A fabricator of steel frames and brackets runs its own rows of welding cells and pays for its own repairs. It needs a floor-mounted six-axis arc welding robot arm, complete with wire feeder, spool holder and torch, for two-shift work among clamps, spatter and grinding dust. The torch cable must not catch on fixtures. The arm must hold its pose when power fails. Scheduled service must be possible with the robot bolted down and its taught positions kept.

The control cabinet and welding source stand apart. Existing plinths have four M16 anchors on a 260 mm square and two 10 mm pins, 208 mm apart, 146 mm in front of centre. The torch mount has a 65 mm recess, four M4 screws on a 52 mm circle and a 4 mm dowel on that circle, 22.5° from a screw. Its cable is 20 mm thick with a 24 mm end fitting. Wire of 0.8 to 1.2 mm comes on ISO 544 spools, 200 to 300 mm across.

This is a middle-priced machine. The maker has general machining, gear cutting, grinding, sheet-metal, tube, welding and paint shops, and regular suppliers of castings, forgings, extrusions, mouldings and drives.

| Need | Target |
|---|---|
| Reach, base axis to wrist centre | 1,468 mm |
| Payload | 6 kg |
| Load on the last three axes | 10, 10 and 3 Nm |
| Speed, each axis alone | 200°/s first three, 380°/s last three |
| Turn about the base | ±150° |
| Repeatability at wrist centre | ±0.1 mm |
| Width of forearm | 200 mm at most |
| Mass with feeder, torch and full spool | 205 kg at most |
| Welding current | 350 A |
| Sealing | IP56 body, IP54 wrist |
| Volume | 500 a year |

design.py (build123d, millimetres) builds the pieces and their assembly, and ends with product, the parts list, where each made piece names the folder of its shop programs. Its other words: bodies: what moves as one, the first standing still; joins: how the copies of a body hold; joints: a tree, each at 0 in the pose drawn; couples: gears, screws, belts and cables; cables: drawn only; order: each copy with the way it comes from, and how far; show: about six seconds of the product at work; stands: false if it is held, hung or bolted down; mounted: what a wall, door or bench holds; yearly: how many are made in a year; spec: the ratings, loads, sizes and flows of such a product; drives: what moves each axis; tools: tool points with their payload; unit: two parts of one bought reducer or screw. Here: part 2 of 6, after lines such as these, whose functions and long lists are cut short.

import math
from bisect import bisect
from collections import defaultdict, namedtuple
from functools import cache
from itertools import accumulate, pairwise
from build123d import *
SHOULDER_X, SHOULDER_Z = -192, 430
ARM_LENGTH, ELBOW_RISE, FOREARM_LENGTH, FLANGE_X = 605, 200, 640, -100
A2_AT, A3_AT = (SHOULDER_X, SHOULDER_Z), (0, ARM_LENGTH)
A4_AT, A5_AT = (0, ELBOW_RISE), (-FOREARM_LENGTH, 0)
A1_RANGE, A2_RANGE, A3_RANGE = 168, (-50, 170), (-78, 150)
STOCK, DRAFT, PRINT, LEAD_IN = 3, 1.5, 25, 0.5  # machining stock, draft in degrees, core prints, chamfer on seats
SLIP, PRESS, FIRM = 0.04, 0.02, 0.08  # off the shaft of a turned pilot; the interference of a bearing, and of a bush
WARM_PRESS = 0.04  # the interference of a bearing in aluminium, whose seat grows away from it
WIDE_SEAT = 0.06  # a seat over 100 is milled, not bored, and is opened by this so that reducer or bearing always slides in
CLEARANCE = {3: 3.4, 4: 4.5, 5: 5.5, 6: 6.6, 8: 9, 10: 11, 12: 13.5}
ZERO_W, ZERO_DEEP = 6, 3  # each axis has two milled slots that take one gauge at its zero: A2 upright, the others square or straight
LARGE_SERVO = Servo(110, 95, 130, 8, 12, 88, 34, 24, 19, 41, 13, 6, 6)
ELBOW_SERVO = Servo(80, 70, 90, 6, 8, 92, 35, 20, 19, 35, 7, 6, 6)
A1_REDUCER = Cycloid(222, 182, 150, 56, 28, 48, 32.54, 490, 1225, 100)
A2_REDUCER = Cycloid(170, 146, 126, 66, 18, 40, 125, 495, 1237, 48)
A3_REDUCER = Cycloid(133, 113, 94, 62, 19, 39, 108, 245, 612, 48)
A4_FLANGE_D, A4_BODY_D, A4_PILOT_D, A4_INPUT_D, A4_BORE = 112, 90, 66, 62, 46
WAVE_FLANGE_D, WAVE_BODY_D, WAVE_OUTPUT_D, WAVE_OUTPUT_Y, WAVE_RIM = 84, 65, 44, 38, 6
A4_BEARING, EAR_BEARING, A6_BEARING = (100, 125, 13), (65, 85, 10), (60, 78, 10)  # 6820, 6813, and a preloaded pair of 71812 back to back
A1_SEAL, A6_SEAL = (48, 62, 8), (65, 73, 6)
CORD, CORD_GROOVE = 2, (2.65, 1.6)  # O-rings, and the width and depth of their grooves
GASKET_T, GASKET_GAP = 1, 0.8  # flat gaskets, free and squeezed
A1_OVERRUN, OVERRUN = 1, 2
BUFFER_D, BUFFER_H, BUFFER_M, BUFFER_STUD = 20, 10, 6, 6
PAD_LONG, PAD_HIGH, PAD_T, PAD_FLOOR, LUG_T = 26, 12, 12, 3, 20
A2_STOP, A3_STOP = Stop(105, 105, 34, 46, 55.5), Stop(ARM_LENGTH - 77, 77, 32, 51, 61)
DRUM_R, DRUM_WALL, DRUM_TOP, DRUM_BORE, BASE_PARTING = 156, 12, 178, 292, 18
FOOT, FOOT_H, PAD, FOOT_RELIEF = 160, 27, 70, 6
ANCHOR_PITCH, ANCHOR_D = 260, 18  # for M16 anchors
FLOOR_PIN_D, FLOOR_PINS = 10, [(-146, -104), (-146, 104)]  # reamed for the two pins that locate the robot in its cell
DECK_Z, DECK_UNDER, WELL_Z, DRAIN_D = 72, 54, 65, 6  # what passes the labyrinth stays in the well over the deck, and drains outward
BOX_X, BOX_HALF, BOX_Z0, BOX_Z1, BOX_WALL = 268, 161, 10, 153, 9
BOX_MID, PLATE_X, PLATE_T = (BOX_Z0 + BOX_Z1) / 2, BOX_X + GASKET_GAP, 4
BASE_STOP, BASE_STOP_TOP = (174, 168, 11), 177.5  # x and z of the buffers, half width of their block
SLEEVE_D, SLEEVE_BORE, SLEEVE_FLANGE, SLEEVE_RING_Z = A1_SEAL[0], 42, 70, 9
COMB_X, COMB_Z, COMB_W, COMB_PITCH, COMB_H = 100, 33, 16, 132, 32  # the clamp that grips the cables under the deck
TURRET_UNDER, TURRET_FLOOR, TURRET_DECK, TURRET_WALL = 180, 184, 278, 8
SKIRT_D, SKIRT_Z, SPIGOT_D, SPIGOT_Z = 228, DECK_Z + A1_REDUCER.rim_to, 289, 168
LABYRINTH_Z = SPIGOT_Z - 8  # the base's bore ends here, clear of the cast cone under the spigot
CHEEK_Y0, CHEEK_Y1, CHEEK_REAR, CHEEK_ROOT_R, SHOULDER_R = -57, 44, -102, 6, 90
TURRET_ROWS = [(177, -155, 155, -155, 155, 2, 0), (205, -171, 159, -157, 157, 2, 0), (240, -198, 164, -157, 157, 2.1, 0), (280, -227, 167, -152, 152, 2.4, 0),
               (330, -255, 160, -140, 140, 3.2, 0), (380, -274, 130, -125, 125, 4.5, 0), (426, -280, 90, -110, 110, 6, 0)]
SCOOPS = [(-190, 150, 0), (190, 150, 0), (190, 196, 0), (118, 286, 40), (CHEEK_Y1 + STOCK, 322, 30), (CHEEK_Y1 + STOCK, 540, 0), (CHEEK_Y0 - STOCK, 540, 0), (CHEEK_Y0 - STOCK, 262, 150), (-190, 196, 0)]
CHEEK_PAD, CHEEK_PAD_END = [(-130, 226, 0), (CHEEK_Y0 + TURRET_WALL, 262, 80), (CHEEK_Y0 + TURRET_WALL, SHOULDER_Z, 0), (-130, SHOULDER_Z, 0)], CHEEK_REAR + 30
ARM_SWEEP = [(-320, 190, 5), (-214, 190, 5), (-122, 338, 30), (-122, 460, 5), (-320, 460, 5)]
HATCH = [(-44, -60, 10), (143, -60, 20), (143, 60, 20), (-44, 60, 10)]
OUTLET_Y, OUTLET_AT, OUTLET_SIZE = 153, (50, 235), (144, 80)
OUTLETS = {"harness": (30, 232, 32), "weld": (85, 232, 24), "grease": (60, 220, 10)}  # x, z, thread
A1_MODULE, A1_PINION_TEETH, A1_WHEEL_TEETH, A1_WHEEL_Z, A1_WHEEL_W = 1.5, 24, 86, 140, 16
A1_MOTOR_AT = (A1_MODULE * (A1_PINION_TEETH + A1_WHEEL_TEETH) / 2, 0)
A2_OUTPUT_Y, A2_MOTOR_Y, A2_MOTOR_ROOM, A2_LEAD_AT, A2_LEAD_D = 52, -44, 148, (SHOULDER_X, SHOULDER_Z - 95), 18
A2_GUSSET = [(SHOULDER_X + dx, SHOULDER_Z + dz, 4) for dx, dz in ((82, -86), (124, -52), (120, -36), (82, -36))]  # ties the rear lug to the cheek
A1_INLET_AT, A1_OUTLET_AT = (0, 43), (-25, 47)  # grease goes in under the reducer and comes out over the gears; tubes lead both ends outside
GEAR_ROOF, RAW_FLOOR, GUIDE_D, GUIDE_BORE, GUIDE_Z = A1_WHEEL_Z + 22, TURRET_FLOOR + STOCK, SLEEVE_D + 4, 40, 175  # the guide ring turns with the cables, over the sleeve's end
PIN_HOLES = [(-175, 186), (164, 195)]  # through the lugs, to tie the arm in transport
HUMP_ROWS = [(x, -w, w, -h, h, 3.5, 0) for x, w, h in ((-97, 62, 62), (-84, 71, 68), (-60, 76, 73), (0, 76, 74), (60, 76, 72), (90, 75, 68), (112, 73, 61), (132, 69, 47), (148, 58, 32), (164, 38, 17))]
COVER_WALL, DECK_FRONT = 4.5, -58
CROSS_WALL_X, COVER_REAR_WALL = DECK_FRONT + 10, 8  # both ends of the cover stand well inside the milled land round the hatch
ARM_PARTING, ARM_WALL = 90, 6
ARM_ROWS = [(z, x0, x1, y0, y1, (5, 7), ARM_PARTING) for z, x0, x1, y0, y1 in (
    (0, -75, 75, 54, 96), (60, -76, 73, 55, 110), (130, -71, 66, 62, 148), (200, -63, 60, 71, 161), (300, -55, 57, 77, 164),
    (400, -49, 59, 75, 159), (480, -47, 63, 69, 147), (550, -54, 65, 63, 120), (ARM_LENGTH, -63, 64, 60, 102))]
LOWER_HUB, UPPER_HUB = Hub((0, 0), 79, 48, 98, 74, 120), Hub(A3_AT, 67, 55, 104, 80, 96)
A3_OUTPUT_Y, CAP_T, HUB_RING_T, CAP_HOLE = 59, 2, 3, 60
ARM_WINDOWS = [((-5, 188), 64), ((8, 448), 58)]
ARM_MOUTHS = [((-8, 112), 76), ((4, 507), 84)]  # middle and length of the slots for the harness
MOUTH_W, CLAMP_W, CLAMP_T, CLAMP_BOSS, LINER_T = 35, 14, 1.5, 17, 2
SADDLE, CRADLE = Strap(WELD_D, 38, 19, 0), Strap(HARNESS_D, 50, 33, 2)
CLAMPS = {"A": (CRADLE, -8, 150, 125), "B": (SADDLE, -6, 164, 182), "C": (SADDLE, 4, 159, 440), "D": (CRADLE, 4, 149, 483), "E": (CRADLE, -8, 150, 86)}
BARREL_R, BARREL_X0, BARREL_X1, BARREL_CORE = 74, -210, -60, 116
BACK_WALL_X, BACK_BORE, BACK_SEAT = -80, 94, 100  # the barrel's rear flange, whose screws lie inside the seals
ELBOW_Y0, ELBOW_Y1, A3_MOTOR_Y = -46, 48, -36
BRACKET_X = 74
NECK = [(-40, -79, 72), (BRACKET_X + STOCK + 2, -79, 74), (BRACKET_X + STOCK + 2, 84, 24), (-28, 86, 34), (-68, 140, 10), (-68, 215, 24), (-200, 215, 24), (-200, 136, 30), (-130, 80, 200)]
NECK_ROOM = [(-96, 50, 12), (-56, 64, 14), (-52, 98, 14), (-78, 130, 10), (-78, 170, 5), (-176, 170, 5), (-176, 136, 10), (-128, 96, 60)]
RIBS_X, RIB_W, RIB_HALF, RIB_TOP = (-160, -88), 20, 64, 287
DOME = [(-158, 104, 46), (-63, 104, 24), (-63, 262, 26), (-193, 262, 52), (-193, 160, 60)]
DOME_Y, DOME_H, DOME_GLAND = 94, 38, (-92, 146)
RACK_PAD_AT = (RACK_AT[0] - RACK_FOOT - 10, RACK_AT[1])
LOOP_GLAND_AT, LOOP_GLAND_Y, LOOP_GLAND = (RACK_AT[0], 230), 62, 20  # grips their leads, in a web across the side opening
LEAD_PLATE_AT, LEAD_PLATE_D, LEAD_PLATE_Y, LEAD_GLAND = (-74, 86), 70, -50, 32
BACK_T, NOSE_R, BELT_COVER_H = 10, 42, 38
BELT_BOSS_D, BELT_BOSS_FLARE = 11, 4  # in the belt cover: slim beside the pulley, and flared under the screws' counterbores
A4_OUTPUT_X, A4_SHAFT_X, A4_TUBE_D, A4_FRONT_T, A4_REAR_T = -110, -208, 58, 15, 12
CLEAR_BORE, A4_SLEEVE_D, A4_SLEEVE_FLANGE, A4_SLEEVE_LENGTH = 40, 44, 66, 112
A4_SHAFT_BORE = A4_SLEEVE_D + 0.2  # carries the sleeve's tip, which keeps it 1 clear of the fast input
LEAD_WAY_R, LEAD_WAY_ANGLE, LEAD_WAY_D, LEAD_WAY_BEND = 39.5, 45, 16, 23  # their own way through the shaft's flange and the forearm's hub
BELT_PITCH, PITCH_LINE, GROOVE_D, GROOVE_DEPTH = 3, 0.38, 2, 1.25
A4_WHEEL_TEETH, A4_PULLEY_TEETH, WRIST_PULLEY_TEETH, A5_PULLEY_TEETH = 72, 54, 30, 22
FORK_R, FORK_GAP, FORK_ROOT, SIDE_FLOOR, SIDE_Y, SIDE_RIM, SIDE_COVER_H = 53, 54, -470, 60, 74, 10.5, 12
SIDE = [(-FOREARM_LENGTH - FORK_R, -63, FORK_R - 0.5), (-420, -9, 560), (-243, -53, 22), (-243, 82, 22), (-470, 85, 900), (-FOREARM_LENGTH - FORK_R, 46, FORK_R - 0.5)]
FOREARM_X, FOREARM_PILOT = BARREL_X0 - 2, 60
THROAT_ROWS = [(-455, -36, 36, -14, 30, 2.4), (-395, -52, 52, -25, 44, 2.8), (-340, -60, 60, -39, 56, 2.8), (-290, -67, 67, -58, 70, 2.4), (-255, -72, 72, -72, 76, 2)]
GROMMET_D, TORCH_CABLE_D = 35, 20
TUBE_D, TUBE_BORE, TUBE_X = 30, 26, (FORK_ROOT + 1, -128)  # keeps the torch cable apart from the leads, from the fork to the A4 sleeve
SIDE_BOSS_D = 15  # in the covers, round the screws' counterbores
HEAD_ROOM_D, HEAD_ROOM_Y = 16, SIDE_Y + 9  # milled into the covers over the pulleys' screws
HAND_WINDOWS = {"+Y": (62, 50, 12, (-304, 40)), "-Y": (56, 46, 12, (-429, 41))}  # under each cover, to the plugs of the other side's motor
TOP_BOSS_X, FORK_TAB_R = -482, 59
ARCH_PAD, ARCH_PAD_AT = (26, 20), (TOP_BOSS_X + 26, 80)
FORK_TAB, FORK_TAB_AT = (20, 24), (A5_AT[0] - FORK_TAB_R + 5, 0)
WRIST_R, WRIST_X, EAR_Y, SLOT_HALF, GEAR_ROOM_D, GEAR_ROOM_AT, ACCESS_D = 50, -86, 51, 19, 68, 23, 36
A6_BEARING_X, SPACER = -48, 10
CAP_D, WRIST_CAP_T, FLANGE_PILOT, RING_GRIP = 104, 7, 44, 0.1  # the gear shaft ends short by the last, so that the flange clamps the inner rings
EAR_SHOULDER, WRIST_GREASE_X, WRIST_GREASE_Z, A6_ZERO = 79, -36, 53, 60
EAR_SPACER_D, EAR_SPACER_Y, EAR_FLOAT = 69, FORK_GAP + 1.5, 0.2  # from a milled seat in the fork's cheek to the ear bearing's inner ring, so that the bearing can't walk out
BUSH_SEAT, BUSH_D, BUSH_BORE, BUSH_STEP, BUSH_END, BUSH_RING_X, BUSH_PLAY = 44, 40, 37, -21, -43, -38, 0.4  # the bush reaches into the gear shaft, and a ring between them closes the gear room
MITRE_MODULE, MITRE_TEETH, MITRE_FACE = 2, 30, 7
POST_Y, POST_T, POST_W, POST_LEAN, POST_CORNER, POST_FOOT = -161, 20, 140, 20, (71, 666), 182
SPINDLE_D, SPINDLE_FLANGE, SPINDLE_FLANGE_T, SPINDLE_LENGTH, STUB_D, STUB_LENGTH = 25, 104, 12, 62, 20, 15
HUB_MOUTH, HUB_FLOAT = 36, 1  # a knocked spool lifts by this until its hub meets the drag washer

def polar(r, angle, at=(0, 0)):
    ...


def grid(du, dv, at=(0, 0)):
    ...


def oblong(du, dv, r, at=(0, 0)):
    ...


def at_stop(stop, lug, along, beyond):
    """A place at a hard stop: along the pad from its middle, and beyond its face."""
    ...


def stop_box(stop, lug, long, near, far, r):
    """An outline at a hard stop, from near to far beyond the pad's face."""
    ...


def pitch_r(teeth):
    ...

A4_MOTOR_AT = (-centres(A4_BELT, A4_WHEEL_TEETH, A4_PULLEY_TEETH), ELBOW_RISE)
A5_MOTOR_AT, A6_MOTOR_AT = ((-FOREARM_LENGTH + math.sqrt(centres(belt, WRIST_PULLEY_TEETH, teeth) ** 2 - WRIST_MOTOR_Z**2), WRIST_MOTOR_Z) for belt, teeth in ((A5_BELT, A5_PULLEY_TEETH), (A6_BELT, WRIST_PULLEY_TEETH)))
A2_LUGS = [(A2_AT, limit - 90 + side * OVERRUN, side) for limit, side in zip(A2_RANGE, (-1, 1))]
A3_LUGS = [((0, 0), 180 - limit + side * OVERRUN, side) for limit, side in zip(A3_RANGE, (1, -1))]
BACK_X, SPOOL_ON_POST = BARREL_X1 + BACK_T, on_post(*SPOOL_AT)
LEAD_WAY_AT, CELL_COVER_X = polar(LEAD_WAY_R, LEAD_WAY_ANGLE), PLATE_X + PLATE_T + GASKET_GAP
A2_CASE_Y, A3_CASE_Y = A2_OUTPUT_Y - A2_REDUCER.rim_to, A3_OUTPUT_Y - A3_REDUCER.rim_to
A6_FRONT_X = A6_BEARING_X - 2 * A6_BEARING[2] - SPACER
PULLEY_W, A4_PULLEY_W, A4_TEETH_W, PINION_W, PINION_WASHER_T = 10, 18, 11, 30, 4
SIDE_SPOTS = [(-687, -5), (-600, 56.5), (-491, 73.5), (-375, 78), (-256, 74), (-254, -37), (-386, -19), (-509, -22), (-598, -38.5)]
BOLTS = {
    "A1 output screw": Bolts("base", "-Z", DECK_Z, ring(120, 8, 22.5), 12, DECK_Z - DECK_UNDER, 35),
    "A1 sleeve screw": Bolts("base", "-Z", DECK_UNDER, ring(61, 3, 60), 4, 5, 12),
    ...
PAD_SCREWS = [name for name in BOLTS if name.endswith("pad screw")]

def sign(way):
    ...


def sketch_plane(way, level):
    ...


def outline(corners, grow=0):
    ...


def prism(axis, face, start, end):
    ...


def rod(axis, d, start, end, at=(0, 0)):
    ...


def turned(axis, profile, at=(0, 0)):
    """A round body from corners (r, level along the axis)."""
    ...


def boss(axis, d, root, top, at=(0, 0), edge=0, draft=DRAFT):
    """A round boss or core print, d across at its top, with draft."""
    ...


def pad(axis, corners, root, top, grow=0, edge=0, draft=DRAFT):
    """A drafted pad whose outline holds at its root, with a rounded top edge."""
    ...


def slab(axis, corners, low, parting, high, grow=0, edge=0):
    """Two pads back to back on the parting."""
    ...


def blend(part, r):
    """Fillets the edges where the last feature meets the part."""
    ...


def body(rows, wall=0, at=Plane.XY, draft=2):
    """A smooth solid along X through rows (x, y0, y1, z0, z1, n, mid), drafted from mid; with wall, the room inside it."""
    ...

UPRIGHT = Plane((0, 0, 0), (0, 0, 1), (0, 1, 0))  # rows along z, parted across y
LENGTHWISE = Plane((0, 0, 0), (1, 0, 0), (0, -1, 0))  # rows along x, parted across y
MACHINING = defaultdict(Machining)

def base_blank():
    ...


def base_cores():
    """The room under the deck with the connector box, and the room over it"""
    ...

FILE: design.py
@cache
def make_base():
    cut, centre = MACHINING["base"], [(0, 0)]
    with BuildPart() as part:
        add(base_blank())
        add(base_cores(), mode=Mode.SUBTRACT)
        for at in grid(2 * FOOT - PAD, 2 * FOOT - PAD):
            cut.face("-Z", -STOCK, 0, oblong(PAD + 2, PAD + 2, 0, at), "foot pad")
        cut.bore("-Z", 0, FOOT_RELIEF, 2 * DRUM_R + 3, centre, "floor plate seat", core=250)
        cut.threads_for("Floor plate screw")
        cut.bore("-Z", DECK_UNDER - STOCK - 1, DECK_UNDER, 146, centre, "screw seat under the deck")
        cut.bore("-Z", DECK_UNDER, DECK_Z + STOCK + 1, SLEEVE_D, centre, "sleeve seat", fit=True)
        cut.threads_for("A1 sleeve screw")
        cut.threads_for("Earth screw")
        cut.tap("-Z", DECK_UNDER, DECK_Z - DECK_UNDER + STOCK, 6, [A1_INLET_AT], "grease inlet", through=True)
        cut.flank("-Z", DECK_UNDER - STOCK - 1, DECK_UNDER, COMB_W + 2, BOLTS["Comb screw"].spots, "seat for the cable clamp")
        cut.threads_for("Comb screw", through=WELL_Z - DECK_UNDER)
        cut.holes_for("A1 output screw")
        cut.bore("+Z", DRUM_TOP + STOCK, DRUM_TOP, 2 * DRUM_R + 2, centre, "rim", core=280)
        cut.bore("+Z", DRUM_TOP, LABYRINTH_Z, DRUM_BORE, centre, "labyrinth", core=280)
        cut.bore("+Z", DECK_Z + STOCK, DECK_Z, A1_REDUCER.output + WIDE_SEAT, centre, "A1 reducer seat", fit=True)
        cut.drill("+Z", FOOT_H + 3, FOOT_H, 36, grid(ANCHOR_PITCH, ANCHOR_PITCH), "anchor seats", "sink")
        cut.dowel_for("A1 output dowel")
        cut.threads_for("Deck plug", through=WELL_Z - DECK_UNDER + STOCK)
        cut.drill("-X", -DRUM_R - 1, 24 - DRUM_R, DRAIN_D, [(0, WELL_Z + DRAIN_D / 2 + 0.5)], "drain")
        cut.zero_slot("A1", "+Z", BASE_STOP_TOP, DRUM_R + 5, BASE_STOP[0] + 16)
        cut.drill("-Z", 0, FOOT_H + 3, FLOOR_PIN_D, FLOOR_PINS, "floor pins", "ream")
        cut.drill("-Z", 0, FOOT_H + 1, ANCHOR_D, grid(ANCHOR_PITCH, ANCHOR_PITCH), "anchor holes")
        for way, level in (("-Z", BOX_Z0 - 1), ("+Z", BOX_Z1 + 1)):
            cut.flank(way, level, BOX_MID - sign(way), 18, [(BOX_X + 9, s * (BOX_HALF + 14)) for s in (-1, 1)], "connector plate face")
        cut.threads_for("Connector plate screw")
        for way in ("+Y", "-Y"):
            cut.flank("+Z", DRUM_TOP, BASE_STOP[1] - BUFFER_D / 2 - 1, 12, [(BASE_STOP[0] + dx, sign(way) * (BASE_STOP[2] + 6)) for dx in (24, -11)], "buffer seat")
            cut.tap(way, sign(way) * BASE_STOP[2], BUFFER_STUD + 1.5, BUFFER_M, [BASE_STOP[:2]], "buffer stud")
    return part.part


A1_LUG_Z, A1_MARK_Z = BASE_STOP[1] - BUFFER_D / 2 - 1, 183
A1_LUG_HALF, A1_MARK, A1_MARK_AT = 17, (34, 20), (155, A1_MARK_Z + 10)
FLOOR_HOLES = [A1_OUTLET_AT, *BOLTS["Clip screw"].spots, *BOLTS["Floor plug"].spots]


@cache
def turret_blank():
    roof = [(-310, SKIRT_Z - 5, 5), (200, SKIRT_Z - 5, 5), (200, TURRET_DECK + 6, 5), (DECK_FRONT + 12, TURRET_DECK + 6, 6), (DECK_FRONT + 3, TURRET_DECK - 1, 6), (CHEEK_REAR, TURRET_DECK - 1, CHEEK_ROOT_R), (CHEEK_REAR - 2, 470, 5), (-310, 470, 5)]
    post_pad = [(-92, TURRET_UNDER + 2, 8), (54, TURRET_UNDER + 2, 8), (62, TURRET_DECK - 6, 8), (-74, TURRET_DECK - 6, 8), (-92, 226, 30)]
    with BuildPart() as part:
        add(body(TURRET_ROWS, at=UPRIGHT))
        add(prism("X", outline(SCOOPS), -320, 220), mode=Mode.INTERSECT)
        blend(part, 8)
        add(turned("Z", [(0, SKIRT_Z - 8), (SKIRT_D / 2, SKIRT_Z - 8), (SKIRT_D / 2, SPIGOT_Z - 14, 8), (SPIGOT_D / 2 + 2, SPIGOT_Z - 1), (SPIGOT_D / 2 + 2, TURRET_UNDER - 6), (150, TURRET_UNDER + 2), (0, TURRET_UNDER + 2)]))
        add(slab("Y", roof, -170, 0, 170), mode=Mode.INTERSECT)
        add(Solid.make_loft([sketch_plane("Y", y) * outline(ARM_SWEEP, grow).outer_wire() for y, grow in ((CHEEK_Y1 + STOCK, 0), (180, 8))], True), mode=Mode.SUBTRACT)
        add(turned("Y", [(0, CHEEK_Y0 - STOCK - 0.5), (SHOULDER_R, CHEEK_Y0 - STOCK - 0.5), (SHOULDER_R + 1.5, 0), (SHOULDER_R + 0.3, CHEEK_Y1 + STOCK + 0.5), (0, CHEEK_Y1 + STOCK + 0.5)], A2_AT))
        add(pad("Y", post_pad, -40, POST_Y - STOCK, grow=3))
        add(pad("Y", oblong(*OUTLET_SIZE, 10, OUTLET_AT), 40, OUTLET_Y + STOCK + 2, grow=3))
        add(slab("Y", [(-187, A1_LUG_Z, 3), (-163, A1_LUG_Z, 3), (-163, 184, 3), (-150, 200, 3), (-170, 232, 3), (-187, 222, 4)], -A1_LUG_HALF, 0, A1_LUG_HALF, edge=2))  # A1 stop lug
        add(slab("Y", oblong(*A1_MARK, 4, A1_MARK_AT), -16, 0, 16, edge=3))  # A1 zero mark
        add([pad("Y", stop_box(A2_STOP, lug, PAD_LONG, -2, LUG_T, 3), 0, A2_STOP.lug, grow=1.5) for lug in A2_LUGS])
        add(slab("Y", A2_GUSSET, -12, 0, CHEEK_Y1 - 4, edge=3))
    return part.part


@cache
def turret_cores():
    """The bowl with the hollow cheek, and the shoulder's bore"""
    w, floor, seat, rim = TURRET_WALL, RAW_FLOOR, A2_REDUCER.body / 2 - STOCK, A2_REDUCER.flange / 2 - 2
    side = [(-300, floor, 0), (190, floor, 0), (190, TURRET_DECK - 14, 0), (CHEEK_REAR - w - 2, TURRET_DECK - 14, 6), (CHEEK_REAR - w - 2, 372, 8), (-160, 344, 40), (-224, 344, 40), (-300, 390, 0)]
    with BuildPart() as bowl:
        add(body(TURRET_ROWS, w, at=UPRIGHT))
        add(prism("X", outline(SCOOPS, -w), -320, 220), mode=Mode.INTERSECT)
        add(prism("Y", outline(side), -180, 180), mode=Mode.INTERSECT)
        add(prism("Y", outline(ARM_SWEEP, w + 2), CHEEK_Y1 + STOCK - w - 1, 180), mode=Mode.SUBTRACT)
        add(prism("X", outline(CHEEK_PAD), -320, CHEEK_PAD_END), mode=Mode.SUBTRACT)
        add(rod("Y", A2_REDUCER.flange + 24, -12, 60, A2_AT), mode=Mode.SUBTRACT)
        add(prism("Y", outline(oblong(*OUTLET_SIZE, 10, OUTLET_AT)), OUTLET_Y - 14, 180), mode=Mode.SUBTRACT)
        add(prism("Z", outline(HATCH), floor + 1, TURRET_DECK + 12))
        add(turned("Z", [(76, floor - 11, 5), (124, floor - 11, 5), (124, floor + 1), (76, floor + 1)]) - prism("Z", outline(oblong(160, 128, 0, (80, 0))), floor - 12, floor + 2))
        add(pad("Y", oblong(OUTLET_SIZE[0] - 36, OUTLET_SIZE[1] - 32, 10, OUTLET_AT), 50, OUTLET_Y + PRINT, grow=2))
        add(prism("Y", outline(oblong(76, 62, 10, (-16, 232))), POST_Y + 16, -50))
        add([boss("Y", 20, POST_Y, POST_Y + 31, at, edge=4) for at in BOLTS["Post screw"].spots[:2]], mode=Mode.SUBTRACT)
    shoulder = turned("Y", [(0, CHEEK_Y0 - PRINT), (69, CHEEK_Y0 - PRINT), (70, A2_MOTOR_Y - STOCK, 3), (44, A2_MOTOR_Y - STOCK), (44, -21), (seat, -21, 3), (seat, A2_CASE_Y + STOCK), (rim, A2_CASE_Y + STOCK, 3), (rim - 1, CHEEK_Y1 + PRINT), (0, CHEEK_Y1 + PRINT)], A2_AT)
    gears = turned("Z", [(0, SKIRT_Z - PRINT - 25), (87, SKIRT_Z - PRINT), (87, SKIRT_Z + 7, 3), (80, SKIRT_Z + 7), (80, GEAR_ROOF - STOCK, 4), (0, GEAR_ROOF - STOCK)])
    return [bowl.part, shoulder, gears]


def can_seat(grow=0):
    """The foot of the shoulder motor cover's cable hood."""
    return [(SHOULDER_X + du, SHOULDER_Z + dv, r) for du, dv, r in ((-24 - grow, -108 - grow, 20 + grow), (24 + grow, -108 - grow, 20 + grow), (62 + grow, -30, 20), (-62 - grow, -30, 20))]


@cache
def make_turret():
    cut, centre, motor, a2 = MACHINING["turret"], [(0, 0)], [A1_MOTOR_AT], [A2_AT]
    with BuildPart() as part:
        add(turret_blank())
        add(turret_cores(), mode=Mode.SUBTRACT)
        cut.bore("-Z", SKIRT_Z - 5, SKIRT_Z, SKIRT_D + 2, centre, "A1 case face", core=170)
        cut.bore("-Z", SKIRT_Z, SKIRT_Z + 10, A1_REDUCER.body + WIDE_SEAT, centre, "A1 case seat", core=156, fit=True)
        cut.bore("-Z", SKIRT_Z + 10, GEAR_ROOF, 168, centre, "gear room")
        cut.bore("-Z", GEAR_ROOF, GEAR_ROOF + A1_SEAL[2], A1_SEAL[1], centre, "seal seat", fit=True)
        cut.bore("-Z", GEAR_ROOF + A1_SEAL[2], RAW_FLOOR + 1, GUIDE_D, centre, "guide ring seat", fit=True)
        cut.bore("-Z", SPIGOT_Z - 2, TURRET_UNDER, SPIGOT_D + 36, centre, "labyrinth", island=SPIGOT_D)
        cut.threads_for("A1 case screw")
        cut.dowel_for("A1 case dowel")
        for s in (-1, 1):
            turn = 180 + s * (180 - A1_RANGE - A1_OVERRUN)
            ends = [polar(BASE_STOP[2] + BUFFER_H - 6, turn - 90 * s, polar(BASE_STOP[0] + dr, turn)) for dr in (24, -16)]
            cut.flank("-Z", A1_LUG_Z - 1, TURRET_UNDER, 12, ends, "A1 stop face")
        cut.zero_slot("A1", "-Z", A1_MARK_Z, DRUM_R + 5, BASE_STOP[0] + 4)
        cut.face("+Z", TURRET_DECK + 7, TURRET_DECK, oblong(270, 280, 0, (DECK_FRONT + 135, 0)), "cover face")
        cut.threads_for("Turret cover screw")
        cut.pocket("+Z", RAW_FLOOR + 2, TURRET_FLOOR, oblong(116, 114, 16, (A1_MOTOR_AT[0] - 0.5, 0)), "A1 motor face")
        cut.bore("+Z", TURRET_FLOOR, TURRET_FLOOR - 6, LARGE_SERVO.pilot, motor, "A1 motor seat", fit=True)
        cut.bore("+Z", TURRET_FLOOR - 6, SKIRT_Z + 9, 46, motor, "pinion room")
        screws = sorted(BOLTS["A1 motor screw"].spots)
        cut.tap("+Z", TURRET_FLOOR, 15, 8, screws[:2], "A1 motor screws over the grease room")
        cut.tap("+Z", TURRET_FLOOR, 22, 8, screws[2:], "outer A1 motor screws", through=True)
        cut.tap("+Z", RAW_FLOOR, RAW_FLOOR - GEAR_ROOF + STOCK, 6, FLOOR_HOLES, "grease outlet, clip screw and plug", through=True)
        cut.drill("+Y", 20, -20, CLEARANCE[6], PIN_HOLES, "pin holes")
        cut.bore("+Y", CHEEK_Y1 + STOCK + 1, CHEEK_Y1, 2 * SHOULDER_R + 4, a2, "shoulder face", core=160)
        cut.bore("+Y", CHEEK_Y1, A2_CASE_Y, A2_REDUCER.flange + 3, a2, "A2 case face", core=138)
        cut.bore("+Y", A2_CASE_Y, -18, A2_REDUCER.body + WIDE_SEAT, a2, "A2 case seat", core=136, fit=True)
        cut.threads_for("A2 case screw")
        cut.dowel_for("A2 case dowel")
        cut.pocket("+Y", A2_STOP.lug + 1, CHEEK_Y1, stop_box(A2_STOP, A2_LUGS[0], 72, -104, 0, 10), "front A2 stop face and the block's way")
        cut.flank("+Y", A2_STOP.lug + 1, CHEEK_Y1, 12, [at_stop(A2_STOP, A2_LUGS[1], s * PAD_LONG, -6) for s in (1, -1)], "rear A2 stop face")
        cut.zero_slot("A2", "+Y", CHEEK_Y1, SHOULDER_R - 8, SHOULDER_R + 6, 180, A2_AT)
        cut.face("+Y", OUTLET_Y + 7, OUTLET_Y, oblong(OUTLET_SIZE[0] + 70, OUTLET_SIZE[1] + 30, 0, (OUTLET_AT[0] - 25, OUTLET_AT[1] - 5)), "outlet face")
        cut.threads_for("Outlet plate screw")
        cut.bore("-Y", CHEEK_Y0 - 8, CHEEK_Y0, 2 * SHOULDER_R + 4, a2, "motor cover face", core=134)
        cut.pocket("-Y", CHEEK_Y0 - 12, CHEEK_Y0, can_seat(2), "hood seat")
        cut.bore("-Y", CHEEK_Y0, A2_MOTOR_Y, A2_MOTOR_ROOM, a2, "A2 motor face", core=86)
        cut.bore("-Y", A2_MOTOR_Y, -17, LARGE_SERVO.pilot, a2, "A2 motor seat", core=86, fit=True)
        cut.drill("-Y", CHEEK_Y0, A2_MOTOR_Y, A2_LEAD_D, [A2_LEAD_AT], "way for the A2 leads")
        cut.threads_for("A2 motor screw")
        cut.threads_for("A2 vent screw", through=26)
        cut.threads_for("Motor cover screw")
        cut.face("-Y", POST_Y - 7, POST_Y, oblong(170, 110, 0, (-15, 229)), "post face")
        cut.threads_for("Post screw")
    return part.part


def hump(wall=0):
    """The turret cover's body, or with a wall the room in it with its print."""
    front, rear = HUMP_ROWS[0][0] + 1 + wall, HUMP_ROWS[-1][0] - (COVER_REAR_WALL if wall else 0)
    ends = [(rear, -STOCK, 0), (rear - 4, 90, 0), (front + 3, 90, 0), (front, -STOCK, 0)] + [(front + 1, -PRINT, 0), (rear - 1, -PRINT, 0)] * bool(wall)
    return (body([(*row[:6], -STOCK - 0.5) for row in HUMP_ROWS], wall) & prism("Y", outline(ends), -90, 90)).moved(Pos(0, 0, TURRET_DECK))


@cache
def turret_cover_blank():
    return hump()


@cache
def turret_cover_cores():
    with BuildPart() as room:
        add(hump(COVER_WALL))
        add([boss("Z", 26, TURRET_DECK + 80, TURRET_DECK - PRINT - 1, at, draft=0) for at in BOLTS["Turret cover screw"].spots], mode=Mode.SUBTRACT)
        add(prism("Z", outline(oblong(6, 170, 0, (CROSS_WALL_X, 0))), TURRET_DECK - STOCK - 0.5, TURRET_DECK + 80), mode=Mode.SUBTRACT)  # cross wall
    return [room.part]


@cache
def make_turret_cover():
    cut, b = MACHINING["turret_cover"], BOLTS["Turret cover screw"]
    with BuildPart() as part:
        add(turret_cover_blank())
        add(turret_cover_cores(), mode=Mode.SUBTRACT)
        cut.face("-Z", TURRET_DECK - STOCK - 1, TURRET_DECK + GASKET_GAP, oblong(280, 170, 0, (34, 0)), "joint face")
        cut.drill("+Z", TURRET_DECK + 66, TURRET_DECK + b.grip, 18, b.spots, "flutes for the screw heads", "sink")
        cut.holes_for("Turret cover screw", gap=GASKET_GAP)
    return part.part


# One block over the shoulder and two under the elbow; the pads' seats are milled into their ends
STOP_BLOCKS = [(A2_STOP, oblong(2 * A2_STOP.half + 16, PAD_LONG, 3, (0, A2_STOP.z))),
               *((A3_STOP, [(s * x, z, r) for (x, z), r in zip(grid(26, PAD_LONG, (A3_STOP.half - 5, A3_STOP.z)), (3, 3, 3, 10))][::s]) for s in (-1, 1))]


@cache
def arm_blank():
    with BuildPart() as part:
        add(body(ARM_ROWS, at=UPRIGHT))
        for hub in (LOWER_HUB, UPPER_HUB):
            add(turned("Y", [(0, hub.inner - STOCK), (hub.r - 1.2, hub.inner - STOCK), (hub.r, ARM_PARTING), (hub.r - 0.5, hub.outer + STOCK), (0, hub.outer + STOCK)], hub.at))
            blend(part, 8)
        add([boss("Y", 14, ARM_PARTING + 20, y, (x + s * strap.pitch / 2, z), draft=6) for strap, x, y, z in CLAMPS.values() if strap is CRADLE for s in (-1, 1)])
        add([pad("Y", oblong(strap.pitch + 14, CLAMP_W + 8, 8, (x, z)), y - 20, y, grow=2, draft=6) for strap, x, y, z in CLAMPS.values() if strap is SADDLE])
        blend(part, 3)
        add([pad("Y", corners, stop.top + 22, stop.top, grow=0.5, edge=1.5) for stop, corners in STOP_BLOCKS])
        blend(part, 3)
        add(slab("Y", oblong(16, 26, 4, (-68, 125)), ARM_PARTING - 14, ARM_PARTING, ARM_PARTING + 12, edge=2))  # pad on the front edge
        blend(part, 3)
    return part.part


@cache
def arm_cores():
    """The belly with its four openings as prints, and the two hub recesses"""
    with BuildPart() as belly:
        add(body(ARM_ROWS, ARM_WALL, at=UPRIGHT))
        add(prism("Y", outline(oblong(200, 450, 0, (0, 309))), 40, 180), mode=Mode.INTERSECT)
        add([boss("Y", 20, y + 20, y - CLAMP_BOSS, (x + s * strap.pitch / 2, z), edge=4) for strap, x, y, z in CLAMPS.values() for s in (-1, 1)], mode=Mode.SUBTRACT)
        add([boss("Y", d - 2, ARM_PARTING + 6, 45, at) for at, d in ARM_WINDOWS])
        add([pad("Y", oblong(MOUTH_W + 2, length, 14, at), ARM_PARTING + 4, 178) for at, length in ARM_MOUTHS])
    return [belly.part, *(boss("Y", hub.recess - 8, hub.outer + PRINT, hub.floor + STOCK, hub.at, edge=3) for hub in (LOWER_HUB, UPPER_HUB))]


@cache
def make_lower_arm():
    cut = MACHINING["lower_arm"]
    with BuildPart() as part:
        add(arm_blank())
        add(arm_cores(), mode=Mode.SUBTRACT)
        for hub, reducer, floor, axis, cap in ((LOWER_HUB, A2_REDUCER, A2_OUTPUT_Y, "A2", "Lower"), (UPPER_HUB, A3_REDUCER, A3_OUTPUT_Y, "A3", "Upper")):
            cut.bore("-Y", hub.inner - STOCK - 1, hub.inner, 2 * hub.r + 2, [hub.at], axis + " hub face")
            cut.bore("-Y", hub.inner, floor, reducer.output + WIDE_SEAT * (reducer.output > 100), [hub.at], axis + " output seat", fit=True)
            cut.bore("+Y", hub.outer + 24, hub.outer, 2 * hub.r - 6, [hub.at], axis + " cap seat", core=hub.recess - 10)
            cut.bore("+Y", hub.outer, hub.floor, hub.recess, [hub.at], axis + " screw seat")
            cut.holes_for(axis + " output screw")
            cut.dowel_for(axis + " output dowel", through=hub.floor - floor)
            cut.zero_slot(axis, "-Y", hub.inner, hub.r - 6, hub.r + 5, 180 if hub is LOWER_HUB else 0, hub.at)
            cut.tap("+Y", hub.floor, hub.floor - floor, 6, [hub.at], axis + " grease nipple", through=True)
            cut.threads_for(cap + " cap screw")
        for k in CLAMPS:
            cut.threads_for("Clamp screw " + k, through=0 if k == "E" else CLAMP_BOSS)  # the lowest cradle stands on solid posts
        for stop in (A2_STOP, A3_STOP):
            for s in (-1, 1):
                cut.flank("-Y", stop.top - 1, stop.top + PAD_HIGH, 16, [(s * (stop.half + 8), stop.z + dz) for dz in (-PAD_LONG / 2 - 4, PAD_LONG / 2 + 4)], "pad seat")
        for name in PAD_SCREWS:
            cut.threads_for(name)
    return part.part

@cache
def elbow_blank():
    x0, x1, r = BARREL_X0 - STOCK, BARREL_X1 + STOCK, BARREL_R
    with BuildPart() as part:
        add(turned("X", [(0, x0 - 4), (r, x0), (r, x1), (0, x1 + 4)], A4_AT))
        add(pad("Y", NECK, 0, ELBOW_Y0, edge=20) + pad("Y", NECK, 0, ELBOW_Y1 + 1, edge=4))
        add(pad("Y", oblong(34, 80, 5, (BRACKET_X - 12, 35)), 0, -42, edge=4))  # for the feeder bracket
        add(turned("Y", [(0, ELBOW_Y0 + 1), (74, ELBOW_Y0 + 1, 22), (76, 0), (75, ELBOW_Y1 + STOCK), (0, ELBOW_Y1 + STOCK)]))
        add(pad("Y", DOME, 10, DOME_Y + STOCK, grow=2))
        add([slab("Y", oblong(RIB_W + 2, 60, 4, (x, RIB_TOP + STOCK - 29)), -RIB_HALF, 0, RIB_HALF) for x in RIBS_X])
        blend(part, 5)
        add(boss("Y", LEAD_PLATE_D, -10, LEAD_PLATE_Y - STOCK, LEAD_PLATE_AT))
        blend(part, 5)
        add([pad("Y", stop_box(A3_STOP, lug, PAD_LONG, -2, LUG_T, 3), 0, A3_STOP.lug, grow=1.5) for lug in A3_LUGS])
    return part.part


@cache
def elbow_cores():
    """The barrel with the neck and its two openings, and the A3 bore"""
    with BuildPart() as room:
        add(pad("Y", DOME, 18, DOME_Y + PRINT, grow=-13))
        add(prism("Y", outline(oblong(80, 50, 8, (LOOP_GLAND_AT[0] - 22, LOOP_GLAND_AT[1] + 7))), 10, LOOP_GLAND_Y + STOCK), mode=Mode.SUBTRACT)  # web for the gland
        add(prism("Y", outline(oblong(36, 36, 5, RACK_PAD_AT)), DOME_Y - 18, DOME_Y + STOCK), mode=Mode.SUBTRACT)  # pad for the plug rack
        r, rear = BARREL_CORE / 2, BACK_BORE / 2 - STOCK
        add(turned("X", [(0, BARREL_X0 - PRINT - 6), (r, BARREL_X0 - PRINT), (r, BACK_WALL_X, 4), (rear, BACK_WALL_X), (rear, BARREL_X1 + PRINT), (0, BARREL_X1 + PRINT + 6)], A4_AT))
        add(slab("Y", NECK_ROOM, ELBOW_Y0 + 9, 0, ELBOW_Y1 - 8, edge=3))
        add(boss("Y", LEAD_GLAND + 13, -20, LEAD_PLATE_Y - PRINT, LEAD_PLATE_AT))
    a3 = turned("Y", [(0, ELBOW_Y0 - PRINT), (51, ELBOW_Y0 - PRINT), (52, A3_MOTOR_Y - STOCK, 3), (32, A3_MOTOR_Y - STOCK), (32, -10), (53.5, -10, 3), (53.5, A3_CASE_Y + STOCK), (65, A3_CASE_Y + STOCK, 3), (64, ELBOW_Y1 + PRINT), (0, ELBOW_Y1 + PRINT)])
    return [room.part, a3]


@cache
def make_elbow():
    cut, centre, a4 = MACHINING["elbow"], [(0, 0)], [A4_AT]
    with BuildPart() as part:
        add(elbow_blank())
        add(elbow_cores(), mode=Mode.SUBTRACT)
        cut.bore("+Y", ELBOW_Y1 + STOCK + 1, ELBOW_Y1, 154, centre, "A3 face", core=124)
        cut.bore("+Y", ELBOW_Y1, A3_CASE_Y, A3_REDUCER.flange + 3, centre, "A3 case face", core=104)
        cut.bore("+Y", A3_CASE_Y, -7, A3_REDUCER.body + WIDE_SEAT, centre, "A3 case seat", core=104, fit=True)
        cut.threads_for("A3 case screw")
        cut.dowel_for("A3 case dowel")
        for lug in A3_LUGS:
            cut.flank("+Y", A3_STOP.lug + 1, ELBOW_Y1 + 2, 12, [at_stop(A3_STOP, lug, s * PAD_LONG, -6) for s in (1, -1)], "A3 stop face")
        cut.zero_slot("A3", "+Y", ELBOW_Y1, 64, 84)
        cut.face("+Y", DOME_Y + STOCK + 1, DOME_Y, oblong(140, 170, 0, (-128, 183)), "side cover face")
        cut.threads_for("Dome screw")
        cut.threads_for("Plug rack screw")
        cut.bore("+Y", LOOP_GLAND_Y + STOCK + 1, LOOP_GLAND_Y, LOOP_GLAND + 11, [LOOP_GLAND_AT], "gland seat")
        cut.tap("+Y", LOOP_GLAND_Y, 22, LOOP_GLAND, [LOOP_GLAND_AT], "gland thread", through=True)
        cut.bore("-Y", ELBOW_Y0 - 1, A3_MOTOR_Y, 112, centre, "A3 motor face", core=62)
        cut.bore("-Y", A3_MOTOR_Y, -6, ELBOW_SERVO.pilot, centre, "A3 motor seat", core=62, fit=True)
        cut.threads_for("A3 motor screw")
        cut.threads_for("A3 vent screw", through=29)
        cut.bore("-Y", LEAD_PLATE_Y - STOCK - 1, LEAD_PLATE_Y, LEAD_PLATE_D + 4, [LEAD_PLATE_AT], "lead plate face", core=LEAD_GLAND + 11)
        cut.threads_for("Lead plate screw")
        cut.bore("-X", BARREL_X0 - 6, BARREL_X0, 2 * BARREL_R + 2, a4, "front face", core=112)
        cut.bore("-X", BARREL_X0, A4_SHAFT_X + A4_BEARING[2] + 1, A4_BEARING[1] + WIDE_SEAT / 2, a4, "A4 bearing seat", core=112, fit=True)  # the outer ring floats; the reducer locates the shaft
        cut.zero_slot("A4", "-X", BARREL_X0, BARREL_R - 4, BARREL_R + 5, 180, A4_AT)
        cut.bore("+X", BARREL_X1 + 12, BARREL_X1, 2 * BARREL_R + 4, a4, "back plate face", core=84)
        cut.bore("+X", BARREL_X1, BARREL_X1 - 4, BACK_SEAT, a4, "back plate seat", core=84, fit=True)
        cut.bore("+X", BARREL_X1 - 4, BACK_WALL_X - 1, BACK_BORE, a4, "way for the A4 reducer", core=84)
        cut.threads_for("Back plate screw")
        cut.face("+X", BRACKET_X + 7, BRACKET_X, oblong(104, 130, 0, (0, 25)), "bracket face")
        cut.threads_for("Bracket screw")
        for x in RIBS_X:
            cut.face("+Z", RIB_TOP + STOCK + 2, RIB_TOP, oblong(RIB_W + 6, 2 * RIB_HALF + 4, 0, (x, 0)), "mounting rib")
            cut.tap("+Z", RIB_TOP, 12, 6, [(x, -50), (x, 50)], "user threads")
    return part.part


@cache
def side_cover_blank():
    with BuildPart() as part:
        add(pad("Y", DOME, DOME_Y - STOCK, DOME_Y + 10, grow=0.3, draft=2))
        add(pad("Y", DOME, DOME_Y + 2, DOME_Y + DOME_H, grow=-2, edge=9, draft=28))
        blend(part, 8)
        add(boss("Y", 48, DOME_Y + 2, DOME_Y + DOME_H + 2, DOME_GLAND, edge=2, draft=3))
    return part.part


def cover_core(axis, corners, joint, top, grow, edge, draft):
    """The room in a dished cover, with its print beyond the joint."""
    return pad(axis, corners, joint, top, grow, edge, draft) + pad(axis, corners, joint, joint - math.copysign(PRINT / 2, top - joint), grow)


@cache
def side_cover_cores():
    return [cover_core("Y", DOME, DOME_Y - STOCK, DOME_Y + DOME_H - 5, -11, 3, 24)]


@cache
def make_elbow_cover():
    cut = MACHINING["elbow_cover"]
    with BuildPart() as part:
        add(side_cover_blank())
        add(side_cover_cores(), mode=Mode.SUBTRACT)
        cut.face("-Y", DOME_Y - STOCK - 1, DOME_Y + GASKET_GAP, oblong(140, 170, 0, (-128, 183)), "joint face")
        cut.holes_for("Dome screw", top=DOME_Y + 24, gap=GASKET_GAP)
        cut.bore("+Y", DOME_Y + DOME_H + 3, DOME_Y + DOME_H, 52, [DOME_GLAND], "plug seat")
        cut.tap("+Y", DOME_Y + DOME_H, DOME_H, OUTLETS["harness"][2], [DOME_GLAND], "plug thread", through=True)
    return part.part


def back_outline():
    """The barrel and the nose round the A4 motor, joined by their tangents."""
    reach = -A4_MOTOR_AT[0]
    lean = math.degrees(math.asin((BARREL_R - NOSE_R) / reach))
    corner = lambda r, a, half, at: (*polar(r / math.cos(math.radians(half)), a, at), r)
    wide, narrow = (90 + lean) / 2, (90 - lean) / 2
    return [corner(BARREL_R, -wide, wide, A4_AT), corner(BARREL_R, wide, wide, A4_AT), corner(NOSE_R, 180 - narrow, narrow, A4_MOTOR_AT), corner(NOSE_R, 180 + narrow, narrow, A4_MOTOR_AT)]


@cache
def belt_cover_blank():
    top = BACK_X + BELT_COVER_H
    with BuildPart() as part:
        add(pad("X", back_outline(), BACK_X - STOCK, top - 1, edge=9))
        add(boss("X", A4_SLEEVE_FLANGE + 2, top - 4, top + 2, A4_AT, draft=10))
    return part.part


@cache
def belt_cover_cores():
    roof, r = BACK_X + BELT_COVER_H - 6, BELT_BOSS_D / 2
    flared = [(0, BACK_X - PRINT), (r, BACK_X - PRINT), (r, roof - BELT_BOSS_FLARE), (r + BELT_BOSS_FLARE + 1, roof + 1), (0, roof + 1)]
    with BuildPart() as room:
        add(cover_core("X", back_outline(), BACK_X - STOCK, roof, -5, 4, DRAFT))
        add([turned("X", flared, at) for at in BOLTS["Belt cover screw"].spots], mode=Mode.SUBTRACT)
    return [room.part]


@cache
def make_belt_cover():
    cut, top = MACHINING["belt_cover"], BACK_X + BELT_COVER_H
    with BuildPart() as part:
        add(belt_cover_blank())
        add(belt_cover_cores(), mode=Mode.SUBTRACT)
        cut.face("-X", BACK_X - STOCK - 1, BACK_X + GASKET_GAP, oblong(234, 158, 0, (-37, ELBOW_RISE)), "joint face")
        cut.bore("+X", top + 3, top, A4_SLEEVE_FLANGE + 6, [A4_AT], "sleeve face")
        cut.bore("+X", top, top - 7, A4_SLEEVE_D, [A4_AT], "sleeve seat", fit=True)
        cut.threads_for("A4 sleeve screw", through=7)
        cut.holes_for("Belt cover screw", top=top, gap=GASKET_GAP)
    return part.part


@cache
def forearm_blank():
    rear = A4_SHAFT_X + STOCK
    with BuildPart() as part:
        add(slab("Y", SIDE, -SIDE_Y - STOCK, 0, SIDE_Y + STOCK, grow=2))
        add(body([(x, z0, z1, y0, y1, n, 0) for x, y0, y1, z0, z1, n in THROAT_ROWS], at=LENGTHWISE))
        blend(part, 12)
        add(turned("X", [(0, -262), (BARREL_R - 12, -262), (BARREL_R, -250, 20), (BARREL_R, rear), (0, rear + 4)]))
        add(slab("Y", oblong(*ARCH_PAD, 4, ARCH_PAD_AT), -14, 0, 14, edge=2))  # pad on the arch
        blend(part, 3)
        add(pad("Y", oblong(*FORK_TAB, 5, FORK_TAB_AT), 0, SIDE_Y - 4, edge=1.5))  # A5 zero mark
        for s in (-1, 1):
            add(pad("Y", SIDE, s * (SIDE_FLOOR + 2), s * (SIDE_Y + 10), grow=-SIDE_RIM - 2.5, draft=-DRAFT), mode=Mode.SUBTRACT)
    return part.part


@cache
def forearm_cores():
    """The fork's gap and the motor room, joined by the way of the torch cable"""
    with BuildPart() as room:
        add(prism("Y", outline(SIDE, -6), -FORK_GAP + 0.5, FORK_GAP - 0.5))
        add(prism("Z", outline(oblong(-FORK_ROOT - 8 - 250, 2 * FORK_GAP - 3, 8, ((FORK_ROOT + 8 - 250) / 2, 0))), -100, 100), mode=Mode.INTERSECT)
        fillet(room.edges().filter_by(lambda edge: edge.geom_type != GeomType.LINE or abs((edge % 0).Z) < 0.9), 3)
        add(turned("X", [(0, -270), (A4_BORE / 2 + 3, -270), (A4_BORE / 2 + 3, A4_SHAFT_X + PRINT), (0, A4_SHAFT_X + PRINT + 2)]))
        add([rod("X", GROMMET_D, FORK_ROOT - 10, FORK_ROOT + 20), rod("X", GROMMET_D + 4, FORK_ROOT + 8, FORK_ROOT + 20)])
        add(prism("Z", outline(oblong(260, 2 * FORK_GAP, 16, (FORK_ROOT - 130, 0))), -90, 110))
    return [room.part]


@cache
def make_forearm():
    cut, centre = MACHINING["forearm"], [(0, 0)]
    with BuildPart() as part:
        add(forearm_blank())
        add(forearm_cores(), mode=Mode.SUBTRACT)
        for axis, way, motor in (("A5", "+Y", A5_MOTOR_AT), ("A6", "-Y", A6_MOTOR_AT)):
            s = sign(way)
            cut.pocket(way, s * (SIDE_Y + STOCK), s * SIDE_Y, SIDE, "cover face", grow=3)
            cut.pocket(way, s * SIDE_Y, s * SIDE_FLOOR, SIDE, "belt room", grow=-SIDE_RIM)
            cut.bore(way, s * SIDE_Y, s * SIDE_FLOOR, WAVE_FLANGE_D + 1, [A5_AT], "room for the reducer's rim", core=WAVE_BODY_D + 10)
            cut.bore(way, s * SIDE_FLOOR, s * (FORK_GAP - 1), WAVE_BODY_D, [A5_AT], axis + " reducer seat", fit=True)
            cut.pocket(way, s * SIDE_FLOOR, s * (FORK_GAP - 3), oblong(50, 46, 4.5, motor), axis + " motor window")
            cut.pocket(way, s * SIDE_FLOOR, s * (FORK_GAP - 3), oblong(*HAND_WINDOWS[way]), "window to the plugs")
            cut.threads_for(axis + " case screw", through=SIDE_FLOOR - FORK_GAP)
            cut.threads_for(axis + " plate screw", through=SIDE_FLOOR - FORK_GAP + 2)
            cut.threads_for(axis + " cover screw")
        cut.backface("-Y", -EAR_SPACER_Y, 2 - FORK_GAP, EAR_SPACER_D + 1, A5_AT, "ear spacer seat")
        cut.bore("+X", A4_SHAFT_X + 8, A4_SHAFT_X, 2 * BARREL_R + 2, centre, "shaft face", core=48)
        cut.bore("+X", A4_SHAFT_X, FOREARM_X, 2 * BARREL_R + 4, centre, "gap to the elbow", island=A4_BEARING[0] + 7)
        cut.bore("+X", A4_SHAFT_X, A4_SHAFT_X - 5, FOREARM_PILOT, centre, "shaft seat", core=48, fit=True)
        cut.threads_for("A4 shaft screw")
        cut.dowel_for("A4 shaft dowel")
        cut.drill("+X", A4_SHAFT_X, A4_SHAFT_X - 46, LEAD_WAY_D, [LEAD_WAY_AT], "way for the wrist leads")
        cut.zero_slot("A4", "+X", FOREARM_X, BARREL_R - 4, BARREL_R + 5, 180)
        cut.flank("+Y", SIDE_Y - 3, FORK_GAP - 1, ZERO_W, [polar(r, 180, A5_AT) for r in (FORK_TAB_R + 9, FORK_TAB_R)], "A5 zero slot")
    return part.part


@cache
def forearm_cover_blank(s):
    return pad("Y", SIDE, s * (SIDE_Y - STOCK), s * (SIDE_Y + SIDE_COVER_H), edge=7, draft=2)


@cache
def forearm_cover_cores(s):
    with BuildPart() as room:
        add(cover_core("Y", SIDE, s * (SIDE_Y - STOCK), s * (SIDE_Y + SIDE_COVER_H - 3.6), -SIDE_RIM, 2, 3))
        add([rod("Y", SIDE_BOSS_D, s * (SIDE_Y + SIDE_COVER_H), s * (SIDE_Y - PRINT), at) for at in SIDE_SPOTS], mode=Mode.SUBTRACT)
    return [room.part]


def forearm_cover(name, axis, way, back):
    cut, s = MACHINING[name], sign(way)
    with BuildPart() as part:
        add(forearm_cover_blank(s))
        add(forearm_cover_cores(s), mode=Mode.SUBTRACT)
        cut.face(back, s * (SIDE_Y - STOCK - 1), s * (SIDE_Y + GASKET_GAP), oblong(460, 146, 0, (-468, 15)), "joint face")
        cut.drill(back, s * (HEAD_ROOM_Y - STOCK), s * HEAD_ROOM_Y, HEAD_ROOM_D, BOLTS[axis + " pulley screw"].spots, "room for the pulley screws", "sink")
        cut.holes_for(axis + " cover screw", top=s * (SIDE_Y + SIDE_COVER_H), gap=GASKET_GAP)
    return part.part


@cache
def make_right_cover():
    return forearm_cover("right_cover", "A5", "+Y", "-Y")


@cache
def make_left_cover():
    return forearm_cover("left_cover", "A6", "-Y", "+Y")


@cache
def wrist_blank():
    with BuildPart() as part:
        add(turned("X", [(0, WRIST_X - 9), (WRIST_R, WRIST_X - 9), (WRIST_R, -SLOT_HALF + 2, 4), (0, -SLOT_HALF + 5)]))
        for s in (-1, 1):
            add(turned("Y", [(0, s * (SLOT_HALF - 5)), (WRIST_R - 1, s * (SLOT_HALF - 1), 3), (WRIST_R - 1, s * (EAR_Y + 9)), (0, s * (EAR_Y + 9))]))
            blend(part, 5)
        add([boss("Z", 14, s * (WRIST_R - 10), s * WRIST_GREASE_Z, (WRIST_GREASE_X, 0), draft=10) for s in (-1, 1)])
        add(slab("Z", oblong(2 * (STOCK - WRIST_X) + 1, 2 * (EAR_Y + STOCK) + 1, 3), -60, 0, 60), mode=Mode.INTERSECT)
    return part.part


@cache
def wrist_cores():
    with BuildPart() as room:
        add(turned("X", [(0, WRIST_X - PRINT - 10), (36, WRIST_X - PRINT), (36, A6_BEARING_X - STOCK, 3), (31, A6_BEARING_X - STOCK), (31, -GEAR_ROOM_AT - STOCK, 3), (0, -GEAR_ROOM_AT - STOCK)]))
        add(turned("Y", [(0, -EAR_Y - PRINT - 10), (31.5, -EAR_Y - PRINT), (31.5, -GEAR_ROOM_AT - 2, 3), (0, -GEAR_ROOM_AT - 2)]))
    return [room.part]


@cache
def make_wrist_body():
    cut, centre, seat = MACHINING["wrist_body"], [(0, 0)], EAR_Y - EAR_BEARING[2]
    with BuildPart() as part:
        add(wrist_blank())
        add(wrist_cores(), mode=Mode.SUBTRACT)
        cut.face("-X", WRIST_X - 6, WRIST_X, oblong(104, 104, 0), "cap face")
        cut.bore("-X", WRIST_X, A6_BEARING_X, A6_BEARING[1], centre, "A6 bearing seat", core=60, fit=True)
        cut.bore("-X", A6_BEARING_X, -GEAR_ROOM_AT, GEAR_ROOM_D, centre, "gear room")
        cut.bore("-X", -GEAR_ROOM_AT, -SLOT_HALF, BUSH_SEAT, centre, "bush seat", fit=True)
        cut.bore("-X", -SLOT_HALF, -SLOT_HALF + 6, CLEAR_BORE, centre, "cable way")
        cut.threads_for("Wrist cap screw")
        cut.face("-Y", -EAR_Y - 5, -EAR_Y, oblong(104, 104, 0), "left ear")
        cut.bore("-Y", -EAR_Y, -seat, EAR_BEARING[1] - WARM_PRESS, centre, "ear bearing seat", core=60, fit=True)
        cut.bore("-Y", -seat, 1 - seat, EAR_SHOULDER, centre, "relief for the inner ring", core=60)
        cut.bore("-Y", 1 - seat, -GEAR_ROOM_AT, GEAR_ROOM_D, centre, "pinion room")
        cut.bore("-Y", -GEAR_ROOM_AT, -SLOT_HALF + 6, ACCESS_D, centre, "end cap seat", fit=True)
        cut.bore("-Y", SLOT_HALF - 6, WAVE_OUTPUT_Y - BOLTS["A5 output screw"].grip, ACCESS_D - 0.5, centre, "screw seat")
        cut.face("+Y", EAR_Y + 5, EAR_Y, oblong(104, 104, 0), "right ear")
        cut.bore("+Y", EAR_Y, WAVE_OUTPUT_Y + 2, WAVE_BODY_D + 2, centre, "room for the A5 reducer")
        cut.bore("+Y", WAVE_OUTPUT_Y + 2, WAVE_OUTPUT_Y, WAVE_OUTPUT_D, centre, "A5 output seat", fit=True)
        cut.drill("+Y", WAVE_OUTPUT_Y, SLOT_HALF + 5, CLEARANCE[4], BOLTS["A5 output screw"].spots, "A5 output screws")
        cut.dowel_for("A5 output dowel", through=BOLTS["A5 output screw"].grip)
        cut.flank("+Y", EAR_Y, WRIST_R - ZERO_DEEP, ZERO_W, [polar(FORK_TAB_R + dr, 180) for dr in (5, -3)], "A5 zero slot")
        for way in ("+Z", "-Z"):
            cut.tap(way, sign(way) * WRIST_GREASE_Z, WRIST_GREASE_Z - GEAR_ROOM_D / 2 + 1, 6, [(WRIST_GREASE_X, 0)], "grease inlet and vent", through=True)
    return part.part


# ---------------------------------------------------------------- Turned pieces, about their own z

# Teeth, width, and how much of it is toothed
PULLEYS = {"a4_wheel": (A4_WHEEL_TEETH, A4_PULLEY_W - 2, A4_TEETH_W), "a4_pulley": (A4_PULLEY_TEETH, A4_PULLEY_W, A4_TEETH_W),
           "wrist_pulley": (WRIST_PULLEY_TEETH, PULLEY_W, PULLEY_W - 2), "a5_pulley": (A5_PULLEY_TEETH, PULLEY_W, PULLEY_W - 2)}


def belt_r(teeth):
    return pitch_r(teeth) - PITCH_LINE


def pulley_profile(name, bore):
    teeth, width, toothed = PULLEYS[name]
    r, flange = belt_r(teeth), width - toothed
    return [(bore / 2, 0), (r + 2.5, 0), (r + 2.5, flange), (r, flange), (r, width), (bore / 2 + LEAD_IN, width), (bore / 2, width - LEAD_IN)]


MITRE_R = MITRE_MODULE * MITRE_TEETH / 2
MITRE_TOE = 1 - MITRE_FACE / (MITRE_R * math.sqrt(2))
MITRE_TIP = (MITRE_R + MITRE_MODULE / math.sqrt(2), -MITRE_R + MITRE_MODULE / math.sqrt(2))
MITRE_WEB, MITRE_RUN_OUT = -27, 1.14
MITRE_GAPS = {name: [360 * (k + phase) / MITRE_TEETH for k in range(MITRE_TEETH)] for name, phase in (("mitre_pinion", 0), ("gear_shaft", 0.5))}
MITRE_RIM = [MITRE_TIP, (MITRE_TIP[0] * MITRE_TOE, MITRE_TIP[1] * MITRE_TOE), ((MITRE_TIP[0] - MITRE_TIP[1]) * MITRE_TOE + MITRE_WEB, MITRE_WEB)]
A4_SHAFT_LENGTH, A6_SEAT_R, FLANGE_R = A4_OUTPUT_X - A4_SHAFT_X, (A6_BEARING[0] + PRESS) / 2, A6_SEAL[0] / 2
TUBE_SEAT_R, TUBE_STOP, EAR_SPACER_W = (TUBE_D + 0.3) / 2, TUBE_X[1] - A4_SHAFT_X, EAR_SPACER_Y - EAR_Y - EAR_FLOAT
A1_INPUT_D, A1_INPUT_BORE = 88, 54
A1_WHEEL_R, A1_PINION_R = (A1_MODULE * (teeth + 2) / 2 for teeth in (A1_WHEEL_TEETH, A1_PINION_TEETH))
SLEEVE_LENGTH, GUIDE_LENGTH, JOURNAL_END = GUIDE_Z - 1 - DECK_UNDER, RAW_FLOOR - GUIDE_Z, SPINDLE_FLANGE_T + SPINDLE_LENGTH
HUB_STOP = SPINDLE_LENGTH + STUB_LENGTH - 1 - HUB_FLOAT
GEAR_SHAFT_END, GEAR_SHAFT_R = A6_FRONT_X + RING_GRIP, (BUSH_D + BUSH_PLAY) / 2

# Sections (r, z), with a radius where a cable bears: from the bore at the low end, round the outside, and back down the bore
SECTIONS = {
    "a1_sleeve": [(SLEEVE_BORE / 2, -5, 4), (SLEEVE_FLANGE / 2, -5), (SLEEVE_FLANGE / 2, 0), ((SLEEVE_D - SLIP) / 2, 0),
                  *(((SLEEVE_D - SLIP) / 2 - deep * CORD_GROOVE[1], SLEEVE_RING_Z + side * CORD_GROOVE[0] / 2) for deep, side in ((0, -1), (1, -1), (1, 1), (0, 1))),
                  ((SLEEVE_D - SLIP) / 2, SLEEVE_LENGTH - 4), (SLEEVE_D / 2 - 1.2, SLEEVE_LENGTH), (SLEEVE_BORE / 2, SLEEVE_LENGTH, 1)],
    "guide_ring": [(GUIDE_BORE / 2, 0, 3), (GUIDE_D / 2 - 1, 0), ((GUIDE_D + FIRM) / 2, 2), ((GUIDE_D + FIRM) / 2, GUIDE_LENGTH), (GUIDE_D / 2 + 1, GUIDE_LENGTH), (GUIDE_D / 2 + 1, GUIDE_LENGTH + 4), (GUIDE_BORE / 2, GUIDE_LENGTH + 4, 6)],
    "a1_wheel": [(A1_INPUT_BORE / 2, 2), (A1_INPUT_D / 2, 2), (A1_INPUT_D / 2, LEAD_IN), (A1_INPUT_D / 2 + LEAD_IN, 0), (A1_WHEEL_R, 0), (A1_WHEEL_R, A1_WHEEL_W), (A1_INPUT_BORE / 2, A1_WHEEL_W)],
    "a1_pinion": [(LARGE_SERVO.shaft / 2, LEAD_IN), (LARGE_SERVO.shaft / 2 + LEAD_IN, 0), (A1_PINION_R, 0), (A1_PINION_R, PINION_W), (LARGE_SERVO.shaft / 2, PINION_W)],
    "a4_shaft": [(TUBE_SEAT_R, -4 + LEAD_IN), (TUBE_SEAT_R + LEAD_IN, -4), ((FOREARM_PILOT - SLIP) / 2 - LEAD_IN, -4), ((FOREARM_PILOT - SLIP) / 2, -4 + LEAD_IN), ((FOREARM_PILOT - SLIP) / 2, 0), (A4_BEARING[0] / 2 - LEAD_IN, 0), ((A4_BEARING[0] + PRESS) / 2, LEAD_IN),
                 ((A4_BEARING[0] + PRESS) / 2, A4_BEARING[2]), (A4_BEARING[0] / 2 + 3.5, A4_BEARING[2]), (A4_BEARING[0] / 2 + 3.5, A4_FRONT_T), (A4_TUBE_D / 2, A4_FRONT_T), (A4_TUBE_D / 2, A4_SHAFT_LENGTH - A4_REAR_T),
                 (A4_FLANGE_D / 2, A4_SHAFT_LENGTH - A4_REAR_T), (A4_FLANGE_D / 2, A4_SHAFT_LENGTH), (FOREARM_PILOT / 2 + LEAD_IN, A4_SHAFT_LENGTH), (FOREARM_PILOT / 2, A4_SHAFT_LENGTH - LEAD_IN), (FOREARM_PILOT / 2, A4_SHAFT_LENGTH - 4),
                 (A4_SHAFT_BORE / 2 + 1, A4_SHAFT_LENGTH - 4), (A4_SHAFT_BORE / 2, A4_SHAFT_LENGTH - 5),
                 (A4_SHAFT_BORE / 2, TUBE_STOP + 3), (TUBE_BORE / 2 + 1.5, TUBE_STOP + 3), (TUBE_BORE / 2, TUBE_STOP + 1.5), (TUBE_BORE / 2, TUBE_STOP), (TUBE_SEAT_R, TUBE_STOP)],
